Panel builders need a fuse block for knife-blade Class J fuses of 110 to 200 A. It sits on the back panel of an indoor control enclosure. The electrician brings a stripped cable, without a crimped end, to each end of the block and tightens it from the front with a hex key and torque wrench. Fuses are changed with an ordinary puller, power off. Cables must be retightened with the fuse in place, because joints settle in the first weeks.

Circuits have one, two or three phases, and builders want few part numbers on the shelf. A clear touch cover will follow as a separate product, designed to suit the block, which must give it a hold.

| Subject | Target or limit |
|---|---|
| Volume | 30,000 poles a year |
| Factory cost | 12 US dollars a pole |
| Room per pole, fuse fitted | 190 long × 80 wide × 85 mm high |
| Mass per pole, no fuse | 500 g |
| Rating | 600 V, 200 A; 200 kA with the fuse, which lets through up to 30 kA peak and 300,000 A²s |
| Fuse (UL 248-8) | 146 mm long; body 76 × 41.3 mm diameter; blades 28.6 × 4.76 mm, 35 mm long |
| Cable | 6 AWG to 250 kcmil (13 to 127 mm²); largest 14.6 mm bare, 18 mm insulated |
| Tightening torque | 42.4 N·m |
| Cable pull | 2,200 N |
| Push to seat a fuse | 200 N |
| Live metal to panel and its screws | 9.5 mm through air, 12.7 mm over surfaces |
| Panel screws | M8 or 5/16 in |
| Insulating parts | flammability V-0 |

## Design

**What the block has to withstand**

Three loads matter. The wrench puts 42.4 N·m into a terminal, which must reach the panel through plastic. The cable pulls with 2,200 N. The fuse contacts must keep their force for years while warm, because a loose contact at 200 A heats itself. The fault pulse lasts about a millisecond, so it is mainly a question of heat and of the blades staying in touch.

**Cable beside the blade**

The fuse fixes the length: its blades end 73 mm from the middle. A cable terminal beyond the blade, allowing 3 mm of end play and only 20 mm of terminal, reaches 96 mm, or 192 mm overall. That breaks the 190 mm limit before any end wall is added. A terminal under the blade lifts the blade's lower edge to about 60 mm and the top of the fuse body to 95 mm, against 85 allowed. It also hides the cable screw under the fuse.

So the cable lies beside the blade. One metal block, 30 mm long, holds the cable on one side and offers a flat upright face to the blade on the other. The screw stays open to the key with the fuse in. The two blocks are 82 mm apart, leaving 3 mm at each end of the fuse body.

**One pole that joins to the next**

Separate one-, two- and three-pole bases would need three moulds and three stock numbers. I make one pole, 66 mm wide, with two dovetails on one side and matching pockets on the other, with 0.2 mm of play. A latch 1.1 mm thick springs 0.75 mm into the neighbour. Over its 10.7 mm length that is about 1 % strain, half of what breaks V-0 glass-filled PBT. Its root is drawn sharp and still needs a radius.

**The lug: one section does the work**

Cable bore, blade face and the ledge that stops the blade all run parallel to the cable, so one extruded section gives all three. Sawing, drilling and tapping finish the piece.

Copper would conduct better, but each lug is about 23 cm³. Two in copper weigh 410 g, against 125 g in aluminium, and would take the pole well over 500 g and cost about a third of the 12 dollars in metal alone. Aluminium 6061-T6, tin plated, should be enough: the upright fin is 6.5 × 30 = 195 mm², so 200 A gives 1.0 A/mm².

The bore is 16 mm for the 14.6 mm cable. An 11/16-16 screw clamps it through a roof 6.5 mm thick. At 42.4 N·m it pushes with about 42.4 / (0.2 × 0.0175) = 12 kN. Spread over 6 mm of thread, π × 17.5 × 6 = 330 mm², that is 37 MPa. The tap drill stops 2.5 mm above the bore's floor, so the strands keep a round bed. The screw's point reaches to 1.7 mm above that floor for the smallest cable.

**Two leaves behind each blade**

The blade is pressed flat on the lug by a tin-plated phosphor bronze jaw, 0.8 mm thick, backed by a 1 mm steel spring. The jaw's crest leaves a 3.0 mm gap, and the spring's extra degree of lean closes this to about 2.7. Bends included, the leaves have rates of about 20 and 60 N/mm. Opened 1.8 mm from the drawn gap, they give 80 × 1.8 = 144 N. Preload adds to this and settling takes from it, so I count on about 140 N.

One bronze leaf of the same stiffness would be about 1.3 mm thick and stressed to about 460 MPa, against 290 MPa in the thin jaw. Warm bronze at that stress slowly loses force. The steel leaf carries its load at about 700 MPa, preload included, and need not conduct.

The jaw also gives a second current path. If the whole 300,000 A²s went through its 24 mm², it would warm by about 20 K.

**Live screw heads over an earthed panel**

The top of the lug is taken up by the cable screw and the fin, so two M6 screws hold each lug from below. Their heads are live, and this sets the deck height. Above the panel come 14.9 mm of distance, a 6 mm head, 3.1 mm of washers and a 4 mm well floor: 28 mm. Each head sits in a well closed by a cap.

A clamp force of about 9 kN under an 18 mm washer would put 40 MPa on the plastic for good, and it would creep. A steel sleeve, 10 mm across and 4 mm long, carries it, so screw, sleeve, spring, jaw and lug clamp metal to metal.

The wrench torque becomes a couple between two screws 20.4 mm apart: 2.1 kN each, or 52 MPa on the 10 × 4 mm side of a sleeve. Low seats at the lug's ends, 0.25 mm away, share it if the lug shifts.

**The base and its mould**

Glass-filled PBT of V-0 grade stays stiff when warm. The mould opens square to the panel and has no slides, which saves tool cost. Dovetails, ribs, wells and cover grooves therefore all run that way, with draft. Decks are 2.5 mm thick, stiffened from below by thin ribs. Between the decks the floor drops to 16.5 mm, which keeps the four panel-screw bosses short. Two bosses have round 8.6 mm holes; the other two have slots that forgive a badly drilled panel.

Side barriers rise to 76 mm, just over the fuse body at 75.5. They overhang the end walls and carry the grooves and small catches for the cover.

**Processes and bought parts**

At 60,000 a year, jaws and springs come from progressive dies and the cable screws are cold headed, thread rolled and hardened. The caps are moulded. M6 × 18 screws, their washers and the knurled sleeves are bought.

**Putting it together**

1. Press the sleeves into the wells.
2. Slide a jaw foot and a spring foot under each lug, and set the three over the pip on the deck.
3. Align both terminals with a dummy fuse and drive the four screws from below.
4. Press in the caps, start the cable screws and grease the clips.

**Check against the brief**

- **Volume:** the processes suit 30,000 a year, as every formed piece comes from repeat tooling; cycle times are still to be worked out.
- **Cost:** not costed. Aluminium lugs, a mould without slides and one base for every number of poles serve it.
- **Room:** met, 168.6 × 68.5 × 76 mm over barriers and dovetails.
- **Mass:** about 440 g, estimated; to be weighed.
- **600 V, 200 A:** 1.0 A/mm² in the fin; temperature rise to be tested.
- **200 kA:** to be tested. At the peak, repulsion can briefly exceed the clip force and lift the blade off the lug; the jaw must then carry the pulse. The 20 K above is for its strip, not its contact spots, which could weld. This stays open: repulsion and spot heating must be worked out, and the leaves stiffened if the blade lifts.
- **Fuse:** met; the body clears the nearest plastic beside it by 1.35 mm.
- **Puller:** notches in the barriers, 41 mm wide at the top, give its jaws room; to be tried on joined poles.
- **Cable:** the bore takes the largest and the point reaches the smallest; grip to be tested at both ends of the range.
- **Torque and cable pull:** 52 MPa beside the sleeves under the wrench, and about 42 MPa under the pull: each sleeve takes 1.1 kN along the cable and, as the cable lies 11.6 mm beside the screws, 1.25 kN across it. The pull also tips the lug, with 2,200 N × 17.5 mm = 38.5 N·m; the deck's stress under that must be worked out before release. Both to be tested.
- **Push to seat a fuse:** greased, 140 × (0.3 + 0.09) = 55 N a blade, about 110 N a fuse, or 145 N with clips at 185 N; to be tested. Dry, it is likely to approach 290 N and miss the limit, so the grease is essential.
- **Live metal to panel:** met. The heads are 14.9 mm above the panel, and the surface path past a cap is over 15 mm before it leaves the well. The lugs stay over 20 mm from the panel screws' heads.
- **Panel screws:** met, 8.6 mm holes.
- **V-0:** grades chosen for base and caps; their listing must hold at 1 mm, the thinnest wall.
- **Cover:** grooves and catches provided; fit to be tested with the cover.

Weak spots remain. Clip force depends on thin-strip tolerances and may range from about 100 to 185 N. It also drops by about a tenth as the plastic under the spring settles. So temperature rise must be tested at 90 N too; if the contact runs hot there, the strips need closer tolerances. Without its cover the block is open to fingers. Feeder circuits ask for larger distances between poles than this brief does, and those must be measured on a joined pair.

design.py (build123d, millimetres) builds the pieces and their assembly, and ends with product, the parts list, where each made piece names the folder of its shop programs. Its other words: bodies: what moves as one, the first standing still; joins: how the copies of a body hold; joints: a tree, each at 0 in the pose drawn; followers: pushed along until they touch; order: each copy with the way it comes from, and how far; show: about six seconds of the product at work; comes_out: pulls right out; part_of: the larger machine; limbs: a latch, tab or flap that bends as part of its piece; yearly: how many are made in a year; spec: the ratings, loads, sizes and flows of such a product; tools: tool points with their payload.

FILE: design.py
"""Single-pole Class J fuse block, 600 V, 200 A. Pieces are drawn as mounted: the panel at z = 0, the fuse along y."""
from math import radians, tan

from build123d import *


# Base
width, length, height = 66, 155, 76
wall, rim, end_rim, corner_r = 2.5, 2.4, 1.3, 0.7
draft, side_draft, boss_draft = 0.5, 0.75, 1
floor, deck = 16.5, 28
step_y, step_lean, step_r = 39.5, 5, 6
half_w, half_l = width / 2, length / 2
# Barriers and the cover's guides
barrier_x, guide_x = 29.3, 28.5
knee_y, knee_z, tip_y, tip_z, shoulder_y = 84.3, 24.5, 83, 72, 67
notch_low, notch_high = 11, 20.5
groove_y, groove_w, catch_z, catch_proud = 80.6, 3.2, 64.5, 0.7
tab_foot, tab_top, tab_z, tab_t, tab_back = 19, 16, 37, 2, 0.2
cable_d, scoop_d = 14.6, 18.6  # bare 250 kcmil on the lug's floor; the scoop clears its insulation, 18 across
# Panel fixing: 5/16 in or M8 screws
fix_x, fix_y, fix_d, slot_run = 17.4, 16.2, 8.6, 8
collar_d, collar_h, boss_d = 13.3, 3.3, 23.2
recess_z = 5.8
recess_d = 20  # for the screws' washers and a 13 mm socket
# Wells, ribs and bulges
terminal_y, screw_x, screw_pitch = 56, -2.4, 20.4
well_d, well_z, cap_seat = 23.2, 7, 19.3
well_bore, well_floor = 18.6, 24
rib_t, cross_t, blend, root_r = 1.3, 1.8, 0.6, 0.4
crank_left, crank_right, spine_top, spine_low = -24, 20.8, 24.3, 30
bulge_x, bulge_d, bulge_z = -16, 17.4, 20
bulge_core = 11.4
seat_h, seat_play, fuse_room = 4, 0.25, 44  # the fuse's body is 41.3 across
pip_d, pip_h, pip_lead, pip_hole, pip_depth = 3.85, 3, 1.5, 4, 4
# Joining of poles
tail_y, tail_w, tail_out, tail_h, tail_angle, tail_play = 53.8, 13.8, 2.5, 22, 38, 0.2
pad_w, tail_pad_x, catch_pad_x = 17.4, 27.8, 28.5
window_w, window_x, window_z = 12.4, -28.2, floor - rib_t
latch_w, latch_t, latch_z = 8, 1.1, 3.5
tooth_w, tooth_out, tooth_z, tooth_h, tooth_land = 7.5, 1.7, 4.5, 3.5, 0.6
keeper_w, keeper_x = 14.8, 30.8
latch_bite = 0.75
nose_x, nose_z = half_w - tooth_out + latch_bite, tooth_z - tail_play

# Lug; its blade face and ledge take a UL 248-8 Class J 200 A blade, 28.6 x 4.76
blade_h, blade_t = 28.6, 4.76
lug_l, lug_left, lug_top = 30, -28.5, 60
fin_left, face_x, fin_top, lead_w, lead_h = -4.4, 2.1, 71, 1.6, 4
wire_x, wire_z, wire_d = -14, 45.5, 16  # 6 AWG to 250 kcmil
wire_floor = wire_z - wire_d / 2
ledge_x, ledge_z, relief, rebate_x = 5.6, 40.5, 1.2, -10
thread_d, thread_pitch, thread_drill = 17.46, 25.4 / 16, 15.9  # 11/16-16 UN
thread_end, drill_end = 42.4, 40  # the drill stops short and leaves the cable its round bed
m6, m6_drill, m6_depth, m6_drill_depth, drill_point = 6, 5, 11.4, 13.2, 140
# Wire screw
screw_l, screw_edge, point_d, point_h = 22, 1, 9, 5.5
socket_af, socket_depth = 9.65, 10  # 3/8 in key
screw_z, screw_lowest = 50, 39.2  # the point as delivered, and on the packed strands of a 6 AWG cable
# Jaw and spring: straight lengths from the foot's end, and the bends (angle, inner radius) between them
foot_x, strip_w, tip_r, screw_hole = -9.5, lug_l, 1.5, 6.4
# The jaw's crest bears on the middle of the blade; over it an easy ramp and a lip that flares 2 past the blade
jaw_t, jaw_legs, jaw_bends = 0.8, (15, 22.5, 8.5, 3.5), ((97, 2.4), (-8, 6.4), (-40, 6.4))
spring_t, spring_tip_w, taper_from, taper_to = 1, 26, 9, 26
spring_legs, spring_bends = (15.2, 21, 2.5), ((100, 4), (-20, 4))
spring_preload = 1  # degrees that the free spring leans further; this closes the drawn gap of 3 to 2.7
lug_seat = deck + spring_t + jaw_t
# Cap
cap_d, cap_wall, cap_round = 19, 1.1, 0.9
cap_h = well_z + 5  # longer than its way to the panel, so the panel keeps even a slack cap in its well
bead_d, bead_z, bead_back = 19.3, cap_h - 1.5, 0.3  # drawn as moulded; the well squeezes it by 0.2
# Terminal screw with captive washers, ISO 10644, and its sleeve
bolt_l, washer_d, washer_t = 18, 18, 1.6
conical_d, conical_t = 14, 1.5  # drawn pressed flat, and both washers with a clearance bore
sleeve_d, sleeve_l, sleeve_hole = 10, deck - well_floor, 9.9  # it takes the screw's preload off the plastic; its knurl bites 0.1

standing = (Align.CENTER, Align.CENTER, Align.MIN)
terminals = [(0, y) for y in (terminal_y, -terminal_y)]
screw_ys = (-screw_pitch / 2, screw_pitch / 2)
wells = [(screw_x, y + dy) for _, y in terminals for dy in screw_ys]


def lean(rise, angle=draft):
    return rise * tan(radians(angle))


def fixings(d):
    """Two rounds on one diagonal, two crosswise slots on the other."""
    with BuildSketch() as plan:
        with Locations((fix_x, -fix_y), (-fix_x, fix_y)):
            Circle(d / 2)
        with Locations((fix_x - slot_run / 2, fix_y), (slot_run / 2 - fix_x, -fix_y)):
            SlotCenterToCenter(slot_run, d)
    return plan.sketch


def dip(inset):
    """Side view of the low floor under the fuse body: its underside, or its top at an inset of one wall."""
    y, z = step_y - inset, floor - wall + inset
    top = y + lean(height - z, step_lean)
    with BuildSketch() as side:
        Polygon((-y, z), (y, z), (top, height), (-top, height), align=None)
        fillet(side.vertices().group_by(Axis.Y)[0], step_r - inset)
    return side.sketch


def dovetails(x, play=0.0):
    """Plan of the two dovetails on a wall at x."""
    tip, deep = x - tail_out - play, tail_out + 1.5
    wide = tail_w / 2 + play / tan(radians(45 - tail_angle / 2))
    neck = wide - lean(deep, tail_angle)
    with BuildSketch() as plan:
        with Locations((tip, tail_y), (tip, -tail_y)):
            Polygon((0, -wide), (deep, -neck), (deep, neck), (0, wide), align=None)
    return plan.sketch


def outer_faces():
    """End view of the drafted side faces."""
    top = half_w - lean(height, side_draft)
    with BuildSketch() as end:
        Polygon((-half_w, 0), (half_w, 0), (top, height), (-top, height), align=None)
    return end.sketch


def grooves():
    """The room of the cover's grooves, up to their catches."""
    with BuildPart() as room:
        with BuildSketch():
            with Locations((0, groove_y), (0, -groove_y)):
                Rectangle(width - 2 * rim, groove_w)
        extrude(amount=catch_z, taper=draft)
    return room.part


def rising(room, z, y):
    """The edges that rise from height z beside the ribs at y and -y."""
    return [e for e in room.edges() if abs(e.bounding_box().min.Z - z) < 0.01 and e.bounding_box().size.Z > wall
            and abs(abs(e.center().Y) - y) < cross_t]


def underside():
    """The open room under floor and decks, between bosses, wells and ribs."""
    under = deck - wall
    with BuildPart() as web:
        with BuildSketch(Plane.XY.offset(under)):
            with Locations((0, fix_y), (0, -fix_y)):
                Rectangle(width, rib_t + 2 * lean(under))
            with Locations(*terminals):
                Rectangle(width, cross_t + 2 * lean(under))
        extrude(amount=-under, taper=draft)
        with BuildSketch(Plane.XY.offset(under)):
            with Locations((screw_x, (fix_y + step_y) / 2), (screw_x, -(fix_y + step_y) / 2)):
                Rectangle(rib_t + 2 * lean(under), step_y - fix_y)
        extrude(amount=-under, taper=draft)
        # The ribs drop to the wells' rims
        with BuildSketch(Plane.XZ):
            Polygon((rim - half_w, 0), (tail_pad_x, 0), (crank_right, well_z), (crank_left, well_z), align=None)
        crank = extrude(amount=cross_t, both=True, mode=Mode.PRIVATE)
        with Locations(*terminals):
            add(crank, mode=Mode.SUBTRACT)
        with BuildSketch(Plane.YZ):
            Polygon((spine_top, 0), (step_y, 0), (step_y, well_z), (spine_low, well_z), align=None)
            mirror(about=Plane.YZ)
        extrude(amount=half_w, both=True, mode=Mode.SUBTRACT)

    with BuildPart() as room:
        with BuildSketch() as plan:
            Rectangle(width - 2 * rim, length - 2 * end_rim)
            with Locations((tail_pad_x, tail_y), (tail_pad_x, -tail_y), (catch_pad_x, 0)):
                Rectangle(width, pad_w, align=(Align.MIN, Align.CENTER), mode=Mode.SUBTRACT)
            with Locations((window_x + rib_t, 0)):
                Rectangle(width, window_w + 2 * rib_t, align=(Align.MAX, Align.CENTER), mode=Mode.SUBTRACT)
            fillet(plan.vertices(), corner_r)
        extrude(amount=under, taper=draft)
        with BuildSketch(Plane.YZ):
            add(dip(0))
        extrude(amount=half_w, both=True, mode=Mode.SUBTRACT)
        add(web.part, mode=Mode.SUBTRACT)
        # Bosses and their collars
        with BuildSketch(Plane.XY.offset(floor)):
            add(fixings(boss_d))
        extrude(amount=collar_h - floor, taper=boss_draft, mode=Mode.SUBTRACT)
        with BuildSketch(Plane.XY.offset(collar_h)):
            add(fixings(collar_d))
        extrude(amount=-collar_h, taper=boss_draft, mode=Mode.SUBTRACT)
        # Wells, and a bulge under each wire screw
        with Locations(*[(x, y, well_z) for x, y in wells]):
            Cone(well_d / 2, well_d / 2 + lean(under - well_z), under - well_z, align=standing, mode=Mode.SUBTRACT)
        with Locations(*[(bulge_x, y, bulge_z) for _, y in terminals]):
            Cone(bulge_d / 2, bulge_d / 2 + lean(under - bulge_z), under - bulge_z, align=standing, mode=Mode.SUBTRACT)
        # The ribs blend into wells, collars and walls, and all into the floor
        fillet([e for e in rising(room, well_z, terminal_y) if abs(e.center().X - screw_x) < well_d / 2], blend)
        fillet(rising(room, 0, fix_y), blend)
        fillet(room.edges().filter_by(Plane.XY).filter_by(lambda e: abs(e.center().Z - floor + wall) < 0.01), root_r)
    return room.part


def topside():
    """The room between the barriers, over floor and decks."""
    with BuildPart() as room:
        with BuildSketch(Plane.YZ):
            add(dip(wall))
            with Locations((0, deck)):
                Rectangle(2 * length, height - deck, align=(Align.CENTER, Align.MIN))
        extrude(amount=half_w, both=True)
        with BuildSketch(Plane.XY.offset(height)):
            Rectangle(2 * (barrier_x + lean(height - floor)), length)
        extrude(amount=-height, taper=draft, mode=Mode.INTERSECT)
        # The inner wells stand out from the steps
        with Locations(*[(x, y, floor) for x, y in wells]):
            Cone(well_d / 2 + lean(deck - floor), well_d / 2, deck - floor, align=standing, mode=Mode.SUBTRACT)
        # Openings for the cables, between the guides
        for y, z in ((half_l - wall, deck), (groove_y, knee_z)):
            with BuildSketch(Plane.XY.offset(height)):
                with Locations((0, y)):
                    Rectangle(2 * (guide_x + lean(height - deck)), 15, align=(Align.CENTER, Align.MIN))
                mirror(about=Plane.XZ)
            extrude(amount=z - height, taper=draft)
        # Seats square up lug and feet and share the wrench's torque; the inner ones rise as wire stops
        seat_y = (lug_l + wall) / 2 + seat_play
        for x, y, z in ((ledge_x, seat_y, deck + seat_h), (ledge_x, -seat_y, deck + seat_h), (rebate_x, -seat_y, wire_z)):
            with BuildSketch(Plane.XY.offset(deck)):
                with Locations((x, terminal_y + y), (x, -terminal_y - y)):
                    Rectangle(half_w + x, wall, align=(Align.MAX, Align.CENTER))
            extrude(amount=z - deck, taper=draft, mode=Mode.SUBTRACT)
        with BuildSketch(Plane.XZ):
            with Locations((face_x + blade_t / 2, ledge_z + blade_h / 2)):
                Circle(fuse_room / 2)
        extrude(amount=terminal_y, both=True)
        # Recesses for the panel screws' heads, and the cores of the bulges
        with BuildSketch(Plane.XY.offset(floor)):
            add(fixings(recess_d))
        extrude(amount=recess_z - floor, taper=boss_draft)
        fillet(room.edges().group_by(Axis.Z)[0], blend)
        with BuildSketch(Plane.XY.offset(deck)):
            with Locations((bulge_x, terminal_y), (bulge_x, -terminal_y)):
                Circle(bulge_core / 2)
        extrude(amount=bulge_z + wall - deck, taper=boss_draft)
    return room.part


def make_base():
    with BuildPart() as base:
        with BuildSketch(Plane.YZ):
            Polygon((0, 0), (half_l, 0), (knee_y, knee_z), (tip_y, tip_z), (half_l, tip_z), (shoulder_y, height),
                    (notch_high, height), (notch_low, floor), (0, floor), align=None)
            mirror(about=Plane.YZ)
        extrude(amount=half_w, both=True)
        with BuildSketch(Plane.XZ):
            add(outer_faces())
        extrude(amount=length, both=True, mode=Mode.INTERSECT)
        add(topside(), mode=Mode.SUBTRACT)
        add(underside(), mode=Mode.SUBTRACT)

        # The barriers overhang the end walls; the cover slides into their grooves and hooks under the catches
        for y1, z in ((groove_y, deck), (knee_y + 1, knee_z)):
            with BuildSketch():
                with Locations((0, half_l)):
                    Rectangle(width - 2 * rim, y1 - half_l, align=(Align.CENTER, Align.MIN))
                mirror(about=Plane.XZ)
            extrude(amount=z, taper=draft, mode=Mode.SUBTRACT)
        add(grooves(), mode=Mode.SUBTRACT)
        catch_x = half_w - rim - lean(catch_z) - catch_proud
        for y in (groove_y, -groove_y):
            for x, z, w in ((catch_x, catch_z, groove_w - 2 * lean(catch_z)), (half_w - rim, height, groove_w - 2 * lean(knee_z))):
                with BuildSketch(Plane.XY.offset(z)):
                    with Locations((0, y)):
                        Rectangle(2 * x, w)
            loft(mode=Mode.SUBTRACT)

        # Tabs before the lugs, scooped to clear the cables
        for y in (half_l - tab_back - tab_t / 2, tab_t / 2 + tab_back - half_l):
            for w, z, t in ((tab_foot, deck, tab_t), (tab_top, tab_z, tab_t - 2 * lean(tab_z - deck, boss_draft))):
                with BuildSketch(Plane.XY.offset(z)):
                    with Locations((wire_x, y)):
                        Rectangle(w, t)
            loft()
            with BuildSketch(Plane.XZ.offset(-y)):
                with Locations((wire_x, wire_floor + cable_d / 2)):
                    Circle(scoop_d / 2)
            extrude(amount=tab_t, both=True, mode=Mode.SUBTRACT)
        # A pip pilots each terminal through both feet into the lug
        with Locations(*[(screw_x, y, deck) for _, y in terminals]):
            Cylinder(pip_d / 2, pip_h, align=standing)
            with Locations((0, 0, pip_h)):
                Cone(pip_d / 2, pip_d / 4, pip_lead, align=standing)

        # Holes
        with BuildSketch():
            add(fixings(fix_d + 2 * lean(recess_z)))
        extrude(amount=recess_z, taper=draft, mode=Mode.SUBTRACT)
        for d, z0, z1 in ((cap_seat, well_z, well_z + cap_h), (well_bore, well_z + cap_h, well_floor), (sleeve_hole, well_floor, deck)):
            with BuildSketch(Plane.XY.offset(z0)):
                with Locations(*wells):
                    Circle(d / 2)
            extrude(amount=z1 - z0, taper=draft, mode=Mode.SUBTRACT)

        # Dovetails on one side, their pockets on the other
        with BuildSketch():
            add(dovetails(-half_w))
        extrude(amount=tail_h, taper=side_draft)
        with BuildSketch():
            add(dovetails(half_w, tail_play))
        extrude(amount=tail_h, taper=side_draft, mode=Mode.SUBTRACT)
        # The latch hangs from the floor in a window of the wall
        with BuildSketch():
            with Locations((window_x, 0)):
                Rectangle(10, window_w, align=(Align.MAX, Align.CENTER))
            with Locations((latch_t - half_w, 0)):
                Rectangle(10, latch_w, align=(Align.MAX, Align.CENTER), mode=Mode.SUBTRACT)
        extrude(amount=window_z, taper=draft, mode=Mode.SUBTRACT)
        with Locations((-half_w, 0, 0)):
            Box(2 * rim, latch_w + 1, latch_z, align=standing, mode=Mode.SUBTRACT)
        with BuildSketch(Plane.XZ):
            with Locations((-half_w, tooth_z)):
                Polygon((latch_t / 3, 0), (latch_t / 3, tooth_h), (-tooth_out, tooth_land), (-tooth_out, 0), align=None)
        extrude(amount=tooth_w / 2, both=True)
        # The next pole's latch rides over a ramp and springs into the recess above it
        with BuildSketch(Plane.XZ):
            Polygon((keeper_x, 0), (half_w, 0), (half_w, nose_z), (nose_x, nose_z), (nose_x, nose_z - tooth_land), align=None)
        extrude(amount=keeper_w / 2, both=True, mode=Mode.SUBTRACT)
        with BuildSketch(Plane.XY.offset(floor)):
            with Locations((keeper_x - lean(floor), 0)):
                Rectangle(5, keeper_w + 2 * lean(floor - nose_z), align=(Align.MIN, Align.CENTER))
        extrude(amount=nose_z - floor, taper=draft, mode=Mode.SUBTRACT)
    return base.part


# The lug's extruded outline: x, z, corner radius. A relief in the ledge lets the blade's edge lie on the face
lug_outline = [(lug_left, deck, 1), (rebate_x, deck, 0.5), (rebate_x, lug_seat, 0.4), (ledge_x, lug_seat, 1),
               (ledge_x, ledge_z, 0.5), (face_x + relief, ledge_z, 0.4), (face_x + relief, ledge_z - relief, 0.4),
               (face_x, ledge_z - relief, 0.4), (face_x, fin_top - lead_h, 5), (face_x - lead_w, fin_top, 1),
               (fin_left, fin_top, 0.5), (fin_left, lug_top, 0.4), (lug_left, lug_top, 1)]


def lug_section():
    with BuildSketch() as section:
        Polygon(*[(x, z) for x, z, _ in lug_outline], align=None)
        for x, z, r in lug_outline:
            fillet(section.vertices().sort_by_distance((x, z, 0))[0], r)
        with Locations((wire_x, wire_z)):
            Circle(wire_d / 2, mode=Mode.SUBTRACT)
    return section.sketch


def make_lug():
    with BuildPart() as lug:
        with BuildSketch(Plane.XZ):
            add(lug_section())
        extrude(amount=lug_l / 2, both=True)
        # Tapped holes for the wire screw and the terminal screws, and the pip's hole
        with Locations((wire_x, 0, lug_top)):
            add(tapped(thread_d, lug_top - thread_end, thread_drill, lug_top - drill_end), mode=Mode.SUBTRACT)
        with Locations(*[Location((screw_x, y, lug_seat), (180, 0, 0)) for y in screw_ys]):
            add(tapped(m6, m6_depth, m6_drill, m6_drill_depth, drill_point), mode=Mode.SUBTRACT)
        with Locations((screw_x, 0, lug_seat)):
            Cylinder(pip_hole / 2, pip_depth, align=standing, mode=Mode.SUBTRACT)
    return lug.part


def tapped(d, depth, drill, drill_depth, angle=180):
    """The room of a blind tapped hole, down from z = 0."""
    point = lean(drill / 2, 90 - angle / 2)
    with BuildPart() as hole:
        with BuildSketch(Plane.XZ):
            Polygon((0, 0), (0, -drill_depth - point), (drill / 2, -drill_depth), (drill / 2, -depth), (d / 2, -depth), (d / 2, 0), align=None)
        revolve()
    return hole.part


def make_wire_screw():
    r = thread_d / 2
    with BuildPart() as screw:
        with BuildSketch(Plane.XZ):
            Polygon((0, 0), (point_d / 2, 0), (r, point_h), (r, screw_l - screw_edge), (r - screw_edge, screw_l), (0, screw_l), align=None)
        revolve()
        with BuildSketch(Plane.XY.offset(screw_l)):
            RegularPolygon(socket_af / 2, 6, major_radius=False)
        extrude(amount=-socket_depth, mode=Mode.SUBTRACT)
    return screw.part


def strip(t, legs, bends):
    """Side view of a bent strip whose foot lies on z = 0."""
    with BuildSketch() as side:
        with BuildLine():
            run = Line((foot_x, t / 2), (foot_x + legs[0], t / 2))
            for (angle, r), leg in zip(bends, legs[1:]):
                arc = JernArc(run @ 1, run % 1, r + t / 2, angle)
                run = Line(arc @ 1, arc @ 1 + (arc % 1) * leg)
        trace(line_width=t)
    return side.sketch


def tip_corners(leaf, t):
    return leaf.edges().filter_by(lambda edge: abs(edge.length - t) < 0.01).sort_by(Axis.Z)[-2:]


def make_jaw():
    with BuildPart() as jaw:
        with BuildSketch(Plane.XZ):
            add(strip(jaw_t, jaw_legs, jaw_bends))
        extrude(amount=strip_w / 2, both=True)
        fillet(tip_corners(jaw, jaw_t), tip_r)
        with Locations(*[(screw_x, y, jaw_t) for y in screw_ys]):
            Hole(screw_hole / 2, jaw_t)
        with Locations((screw_x, 0, jaw_t)):
            Hole(pip_hole / 2, jaw_t)
    return jaw.part


def make_spring():
    with BuildPart() as spring:
        with BuildSketch(Plane.XZ):
            add(strip(spring_t, spring_legs, spring_bends))
        extrude(amount=strip_w / 2, both=True)
        with Locations(*[(screw_x, y, spring_t) for y in screw_ys]):
            Hole(screw_hole / 2, spring_t)
        with Locations((screw_x, 0, spring_t)):
            Hole(pip_hole / 2, spring_t)
        # The leaf tapers, so that it bends evenly
        with BuildSketch(Plane.YZ):
            Polygon((strip_w / 2, taper_from), (strip_w / 2, height), (spring_tip_w / 2, height), (spring_tip_w / 2, taper_to), align=None)
            mirror(about=Plane.YZ)
        extrude(amount=half_w, both=True, mode=Mode.SUBTRACT)
        fillet(tip_corners(spring, spring_t), tip_r)
    return spring.part


def make_cap():
    r, bore = cap_d / 2, cap_d / 2 - cap_wall
    with BuildPart() as cap:
        with BuildSketch(Plane.XZ) as half:
            Polygon((0, 0), (r - lean(bead_z), 0), (r, bead_z - bead_back), (bead_d / 2, bead_z), (r, cap_h),
                    (bore, cap_h), (bore - lean(cap_h), cap_wall), (0, cap_wall), align=None)
            fillet(half.vertices().sort_by_distance((r, 0, 0))[0], cap_round)
            fillet(half.vertices().sort_by_distance((bore, cap_wall, 0))[0], cap_wall / 2)
        revolve()
    return cap.part


def make_washer(d, t):
    with BuildPart() as washer:
        with BuildSketch():
            Circle(d / 2)
            Circle(screw_hole / 2, mode=Mode.SUBTRACT)
        extrude(amount=t)
    return washer.part


def make_bolt():
    """ISO 4762 M6 socket cap screw, class 8.8."""
    with BuildPart() as bolt:
        with BuildSketch(Plane.XZ):
            Polygon((0, -bolt_l), (2.4, -bolt_l), (3, 0.6 - bolt_l), (3, 0), (5, 0), (5, 5.4), (4.5, 6), (0, 6), align=None)
        revolve()
        with BuildSketch(Plane.XY.offset(6)):
            RegularPolygon(2.5, 6, major_radius=False)
        extrude(amount=-3.3, mode=Mode.SUBTRACT)
    return bolt.part


pose = Location((0, 0, height), (180, 0, 0))
head_z = well_floor - washer_t - conical_t

if __name__ == "__main__":
    lug, wire_screw, jaw, spring, cap, bolt = make_lug(), make_wire_screw(), make_jaw(), make_spring(), make_cap(), make_bolt()
    sleeve, washer, conical = make_washer(sleeve_d, sleeve_l), make_washer(washer_d, washer_t), make_washer(conical_d, conical_t)
    assembly = Compound(children=[
        pose * make_base(),  # Base-1
        *[pose * Location((0, y, 0)) * lug for _, y in terminals],  # Lug
        *[pose * Location((wire_x, y, screw_z)) * wire_screw for _, y in terminals],  # Wire screw
        *[pose * Location((0, y, deck + spring_t)) * jaw for _, y in terminals],  # Contact jaw
        *[pose * Location((0, y, deck)) * spring for _, y in terminals],  # Backing spring
        *[pose * Location((x, y, well_floor)) * sleeve for x, y in wells],  # Sleeve
        *[pose * Location((x, y, well_floor - washer_t)) * washer for x, y in wells],  # Washer
        *[pose * Location((x, y, head_z)) * conical for x, y in wells],  # Spring washer
        *[pose * Location((x, y, head_z), (180, 0, 0)) * bolt for x, y in wells],  # Terminal screw
        *[pose * Location((x, y, well_z)) * cap for x, y in wells],  # Well cap
    ])


def placed(x, y, z):
    return [x, -y, height - z]


ends = [(1, "line", terminal_y), (2, "load", -terminal_y)]
fours = range(1, 5)
screw_in = 360 * (screw_z - screw_lowest) / thread_pitch
screw_out = 360 * (screw_z - lug_top) / thread_pitch
jaw_swing = 4.3
jaw_root, spring_root = jaw_t + jaw_bends[0][1], spring_t + spring_bends[0][1]
jaw_root_x = foot_x + jaw_legs[0] + jaw_root - jaw_t / 2
spring_root_x = foot_x + spring_legs[0] + spring_root - spring_t / 2
latch_root = window_z - 0.2

product = {
    "name": "Class J fuse block, one pole, 600 V 200 A",
    "yearly": 30000,
    "pieces": {
        "Base": {"folder": "base", "material": "PBT-GF30 V0", "finish": "#d8d6d1 plastic"},
        "Lug": {"folder": "lug", "material": "aluminium 6061-T6", "finish": "tin",
                "threads": [{"male": False, "d": thread_d, "pitch": thread_pitch, "from": [wire_x, 0, lug_top], "to": [wire_x, 0, thread_end]}]},
        "Wire screw": {"folder": "wire_screw", "material": "bolt steel 23MnB4", "finish": "tin",
                       "threads": [{"male": True, "d": thread_d, "pitch": thread_pitch, "from": [0, 0, point_h], "to": [0, 0, screw_l]}]},
        "Contact jaw": {"folder": "contact_jaw", "material": "phosphor bronze", "finish": "tin"},
        "Backing spring": {"folder": "backing_spring", "material": "spring steel", "finish": "blackened steel"},
        "Well cap": {"folder": "well_cap", "material": "PA6 V0", "finish": "black plastic"},
        "Terminal screw": {"bought": "ISO4762 M6x18"},
        "Spring washer": {"bought": "captive conical spring washer DIN 6908 M6", "material": "spring steel", "finish": "blackened steel", "grams": 1.4},
        "Washer": {"bought": "captive large washer ISO 10673 L M6", "material": "mild steel S235", "finish": "zinc steel", "grams": 2.8},
        "Sleeve": {"bought": "knurled compression limiter M6, 10 x 4", "material": "steel C45", "finish": "zinc steel", "grams": 1.5},
    },
    "bodies": {"block": ["Base-1"], "line screw": ["Wire screw-1"], "load screw": ["Wire screw-2"]},
    "joins": [[f"{name}-{n}", "Base-1", "press"] for name in ("Sleeve", "Well cap") for n in fours],
    # The cable ends the screw's way in. On any cable 6 mm of the roof's thread bear all round, at a third of their yield
    "joints": [{"name": f"{end} clamp", "type": "screw", "on": "block", "moves": f"{end} screw", "at": placed(wire_x, y, lug_top),
                "axis": [0, 0, 1], "pitch": thread_pitch, "range": [screw_out, screw_in], "comes_out": True} for n, end, y in ends],
    "limbs": [
        *[{"name": f"{end} jaw", "of": f"Contact jaw-{n}", "box": [[0, -strip_w, jaw_root], [20, strip_w, height]],
           "at": placed(jaw_root_x, y, deck + spring_t + jaw_root), "axis": [0, -1, 0], "range": [0, jaw_swing]} for n, end, y in ends],
        *[{"name": f"{end} spring", "of": f"Backing spring-{n}", "box": [[0, -strip_w, spring_root], [20, strip_w, height]],
           "at": placed(spring_root_x, y, deck + spring_root), "axis": [0, -1, 0], "range": [0, 5]} for n, end, y in ends],
        {"name": "latch", "of": "Base-1", "box": [[-half_w - tail_out, -latch_w / 2 - 0.5, 0], [window_x - 1, latch_w / 2 + 0.5, latch_root]],
         "at": placed(latch_t / 2 - half_w, 0, latch_root), "axis": [0, 1, 0], "range": [0, 4.5]},
    ],
    "followers": [{"joint": f"{end} spring", "between": [f"{end} spring", f"{end} jaw"], "toward": -1} for n, end, y in ends],
    "order": [
        {"put": ["Base-1"]},
        {"put": [f"Sleeve-{n}" for n in fours], "from": [0, 0, 1], "travel": 30},
        *[step for n, end, y in ends for step in (
            {"group": end, "steps": [{"put": [f"Lug-{n}"]},
                                     {"put": [f"Contact jaw-{n}"], "from": [1, 0, 0], "travel": 25},
                                     {"put": [f"Backing spring-{n}"], "from": [1, 0, 0], "travel": 25}]},
            {"put": [f"@{end}"], "from": [0, 0, -1], "travel": 55})],
        *[step for n in fours for step in (
            {"group": f"screw {n}", "steps": [{"put": [f"Terminal screw-{n}"]},
                                              *[{"put": [f"{name}-{n}"], "from": [0, 0, -1], "travel": 20} for name in ("Spring washer", "Washer")]]},
            {"put": [f"@screw {n}"], "from": [0, 0, 1], "travel": 45})],
        {"put": [f"Well cap-{n}" for n in fours], "from": [0, 0, 1], "travel": 25},
        {"put": ["Wire screw-1", "Wire screw-2"], "from": [0, 0, -1], "travel": 30},
    ],
    "show": [
        {"move": {"line clamp": screw_in, "load clamp": screw_in}, "seconds": 2},
        {"move": {"line jaw": jaw_swing, "load jaw": jaw_swing}, "seconds": 1},
        {"move": {"line jaw": 0, "load jaw": 0}, "seconds": 1},
        {"move": {"line clamp": 0, "load clamp": 0}, "seconds": 2},
    ],
    "part_of": "control panel",  # in use the fitter's own screws hold it to the panel
    "spec": {
        "volts": 600, "amps": 200, "hz": 60, "ka": 200, "watts_lost": 6, "ip": 0,
        "size": [width + tail_out, 2 * knee_y, height], "grams": 440,
        "mates": [["Lug-1", "Class J 200 A clip"], ["Lug-2", "Class J 200 A clip"], ["Base-1", "panel screws M8"]],
        "swap": {"pull": [0, 0, -1], "live": False, "tools": True},
        # Wrench on the wire screw (375 lb in), the fuse pressed home, the pull-out force of a 250 kcmil cable
        "loads": [{"joint": "line clamp", "newton_metres": 42.4},
                  {"on": "Lug-1", "newtons": 200, "way": [0, 0, 1], "at": placed(face_x + blade_t / 2, terminal_y, ledge_z)},
                  {"on": "Lug-1", "newtons": 2200, "way": [0, -1, 0], "at": placed(wire_x, terminal_y, wire_z)}],
    },
}
